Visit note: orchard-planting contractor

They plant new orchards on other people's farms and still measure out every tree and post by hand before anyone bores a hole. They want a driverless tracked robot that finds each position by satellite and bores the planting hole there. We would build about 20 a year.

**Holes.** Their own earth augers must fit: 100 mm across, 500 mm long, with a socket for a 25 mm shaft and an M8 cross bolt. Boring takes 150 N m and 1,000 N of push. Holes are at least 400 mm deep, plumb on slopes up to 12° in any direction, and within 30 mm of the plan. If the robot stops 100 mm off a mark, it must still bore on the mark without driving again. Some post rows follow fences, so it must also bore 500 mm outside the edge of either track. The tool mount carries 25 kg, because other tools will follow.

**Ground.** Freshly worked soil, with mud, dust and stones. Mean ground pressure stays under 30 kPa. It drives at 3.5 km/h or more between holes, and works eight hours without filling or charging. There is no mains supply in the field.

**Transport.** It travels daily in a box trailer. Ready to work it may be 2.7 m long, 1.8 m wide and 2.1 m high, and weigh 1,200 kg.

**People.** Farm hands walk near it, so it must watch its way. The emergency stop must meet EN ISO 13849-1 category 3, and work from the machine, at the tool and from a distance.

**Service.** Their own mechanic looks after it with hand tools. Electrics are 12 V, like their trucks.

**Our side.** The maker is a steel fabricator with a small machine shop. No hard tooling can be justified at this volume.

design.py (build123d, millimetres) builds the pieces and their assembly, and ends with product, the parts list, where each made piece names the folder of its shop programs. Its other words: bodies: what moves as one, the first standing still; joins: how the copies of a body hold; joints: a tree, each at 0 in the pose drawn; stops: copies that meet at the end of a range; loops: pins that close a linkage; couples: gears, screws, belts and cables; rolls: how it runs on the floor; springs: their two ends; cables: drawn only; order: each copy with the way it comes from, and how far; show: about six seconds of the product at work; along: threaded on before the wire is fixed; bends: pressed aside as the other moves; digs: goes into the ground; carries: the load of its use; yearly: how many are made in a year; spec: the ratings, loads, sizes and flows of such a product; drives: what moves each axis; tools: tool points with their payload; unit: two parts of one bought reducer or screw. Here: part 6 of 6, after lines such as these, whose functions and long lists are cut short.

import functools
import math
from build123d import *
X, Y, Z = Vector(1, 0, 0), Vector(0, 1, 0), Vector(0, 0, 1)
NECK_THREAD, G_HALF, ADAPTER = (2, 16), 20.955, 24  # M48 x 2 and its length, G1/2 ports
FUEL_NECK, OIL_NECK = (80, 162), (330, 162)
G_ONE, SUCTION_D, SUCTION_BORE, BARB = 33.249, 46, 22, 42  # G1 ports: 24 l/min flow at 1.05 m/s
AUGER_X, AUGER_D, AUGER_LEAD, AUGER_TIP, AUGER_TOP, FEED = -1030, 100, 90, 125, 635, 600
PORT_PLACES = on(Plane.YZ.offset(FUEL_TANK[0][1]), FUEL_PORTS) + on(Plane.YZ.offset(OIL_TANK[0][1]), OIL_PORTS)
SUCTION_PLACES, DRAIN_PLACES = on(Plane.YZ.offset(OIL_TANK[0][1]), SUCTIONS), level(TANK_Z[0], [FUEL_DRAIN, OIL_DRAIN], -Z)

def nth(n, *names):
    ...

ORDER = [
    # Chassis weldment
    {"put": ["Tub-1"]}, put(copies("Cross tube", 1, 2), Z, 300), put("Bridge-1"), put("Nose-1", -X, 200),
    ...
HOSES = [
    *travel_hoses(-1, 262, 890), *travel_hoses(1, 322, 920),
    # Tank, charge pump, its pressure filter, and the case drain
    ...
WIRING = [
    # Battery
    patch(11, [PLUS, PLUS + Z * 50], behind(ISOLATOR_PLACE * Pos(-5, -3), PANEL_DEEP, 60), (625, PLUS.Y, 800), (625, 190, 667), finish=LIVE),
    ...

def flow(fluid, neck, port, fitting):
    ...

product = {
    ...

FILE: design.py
    # The controller holds travel, swing, tip and reach while the top switch is open. It keeps 100 of reach between 20 and 75 degrees of swing,
    # where the levelled carrier passes a track's corner, and holds the feed to its rated force on slopes over 8 degrees.
    "drives": [
        # 250 cm3 at 170 bar (210 at the reliefs) and 85%; 25 l/min give 100 rpm, 4.3 km/h
        *[{"joint": f"{side} drive", "by": nth(n, "Travel motor", "Travel shaft"), "rated": 570, "peak": 700, "speed": 600, "brake": True}
          for n, side in enumerate(("near", "far"), 1)],
        {"joint": "swing", "by": ["Slew housing-1", "Slew ring-1"], "rated": 500, "peak": 580, "speed": 20, "brake": True},
        # 120 bar on the rod side of each cylinder; the brakes are their load-holding valves
        {"joint": "tip", "by": ["Tip barrel-1", "Tip rod-1"], "rated": 1200, "peak": 1400, "speed": 10, "brake": True},
        {"joint": "reach", "by": ["Reach barrel-1", "Reach rod-1"], "rated": 3000, "peak": 3400, "speed": 100, "brake": True},
        *[{"joint": f"level {way}", "by": nth(n, "Actuator case", "Actuator rod"), "rated": 300, "peak": 315, "speed": 5.7, "brake": True}
          for n, way in enumerate(("roll", "pitch"), 1)],
        # 0.8 N m through 2.5:1 to a lead of 10 at 85%
        {"joint": "feed", "by": ["Feed motor-1", "Feed rotor-1"], "rated": 1000, "peak": 1400, "speed": 150, "brake": True},
        # 100 cm3 at 120 bar, 85% and 20 l/min
        {"joint": "auger", "by": ["Auger motor-1", "Auger shaft-1"], "rated": 150, "peak": 160, "speed": 1200}],
    "tools": [{"on": "Auger-1", "at": [AUGER_X, 0, AUGER_TIP], "payload_kg": 25}],
    "digs": ["Auger-1"],
    "carries": [{"on": ["Auger-1"], "newtons": 1000, "way": Z}],  # the ground against the feed
    "rolls": {"along": X, "wheels": [["near drive", "Sprocket-1"], ["far drive", "Sprocket-2"]]},
    # Supply, all 12 V from the 60 Ah battery and the 60 A alternator, through the isolator:
    #   starter, 250 A, 35 mm2, returning by the engine's earth lead; the frame has an earth lead and screw of its own;
    #   fuse box, 100 A, 16 mm2 both ways, which feeds the rails below; its fuses are electronic, and are read and reset on the display;
    #   logic rail, 10 A, held up while cranking: controller, receiver, computer, display, stop board, safety relay and all sensors;
    #   valve rail, 25 A: the controller's outputs, the stop solenoid, the speed actuator and the starter solenoid; glow plugs, 30 A, before a start;
    #   arm rail, 50 A: 2 x 6 mm2, CAN and two stop channels, through the rotary union's slip ring to the carrier.
    # Valve rail and arm rail both lie behind the two contactors, which are in series.
    # Each lead but those of battery, starter, alternator and contactors has several cores, and carries its own return.
    # Travel motors: pump coils, from the valve controller by the tower trunk and the fuse box; the brakes close when the pump's pilot valve is dead.
    # Swing, tip, reach and auger: one lead from the valve controller to each section's coils.
    # Engine: the key switch is read by the valve controller, which glows, cranks and sets 2,800 rpm through the fuse box and the engine's loom.
    # Feed motor with its brake and encoder (25 A) and both levelling actuators (12 A) have their own drivers, each with a lead from the junction box,
    # which also takes the inclinometer, the top switch and the stop station.
    # Travel encoders, swing sensor, cylinder sensors, radars and both level senders: supply and CAN from the fuse box. Low or hot oil stops the engine.
    # Lidar and display: leads from the computer. Antennas, aerial and inertial unit: leads from the receiver.
    # Stop chain, two channels on the stop board: both buttons, the stop station at the auger, the radio stop, and a watchdog relay each for
    # computer and controller. The safety relay pulses the channels apart, feeds each contactor by a contact of its own, reads their mirror contacts,
    # and restarts only when the reset button is pressed and let go. A stop drops the valve rail, the arm rail and the engine.
    "cables": HOSES + WIRING,
    "order": ORDER,
    "show": [{"move": {"roll": 500}, "seconds": 1.5},
             {"move": {"swing": 30, "reach": 160, "tip": 4, "level pitch": 4, "level roll": 3}, "seconds": 2.5},
             {"move": {"level roll": 0}, "seconds": 0.8},
             {"move": {"feed": 450, "auger": 3240}, "seconds": 3, "steady": True},
             {"move": {"feed": 0, "auger": 4320}, "seconds": 3, "steady": True},
             {"move": {"swing": 0, "reach": 0, "tip": 0, "level pitch": 0}, "seconds": 2.5}],
    # Mass and length are estimates: 900 kg at work, less 70 kg of fuel, oil and coolant and the 15 kg of payload beyond the auger and its motor.
    "spec": {"grams": 815000, "size": [2400, None, None], "volts": 12,
             "flows": [*[flow("diesel", FUEL_NECK, port, ADAPTER) for port in PORT_PLACES[:2]],
                       *[flow("oil", OIL_NECK, port, ADAPTER) for port in PORT_PLACES[2:]],
                       *[flow("oil", OIL_NECK, port, BARB) for port in SUCTION_PLACES]]},
}
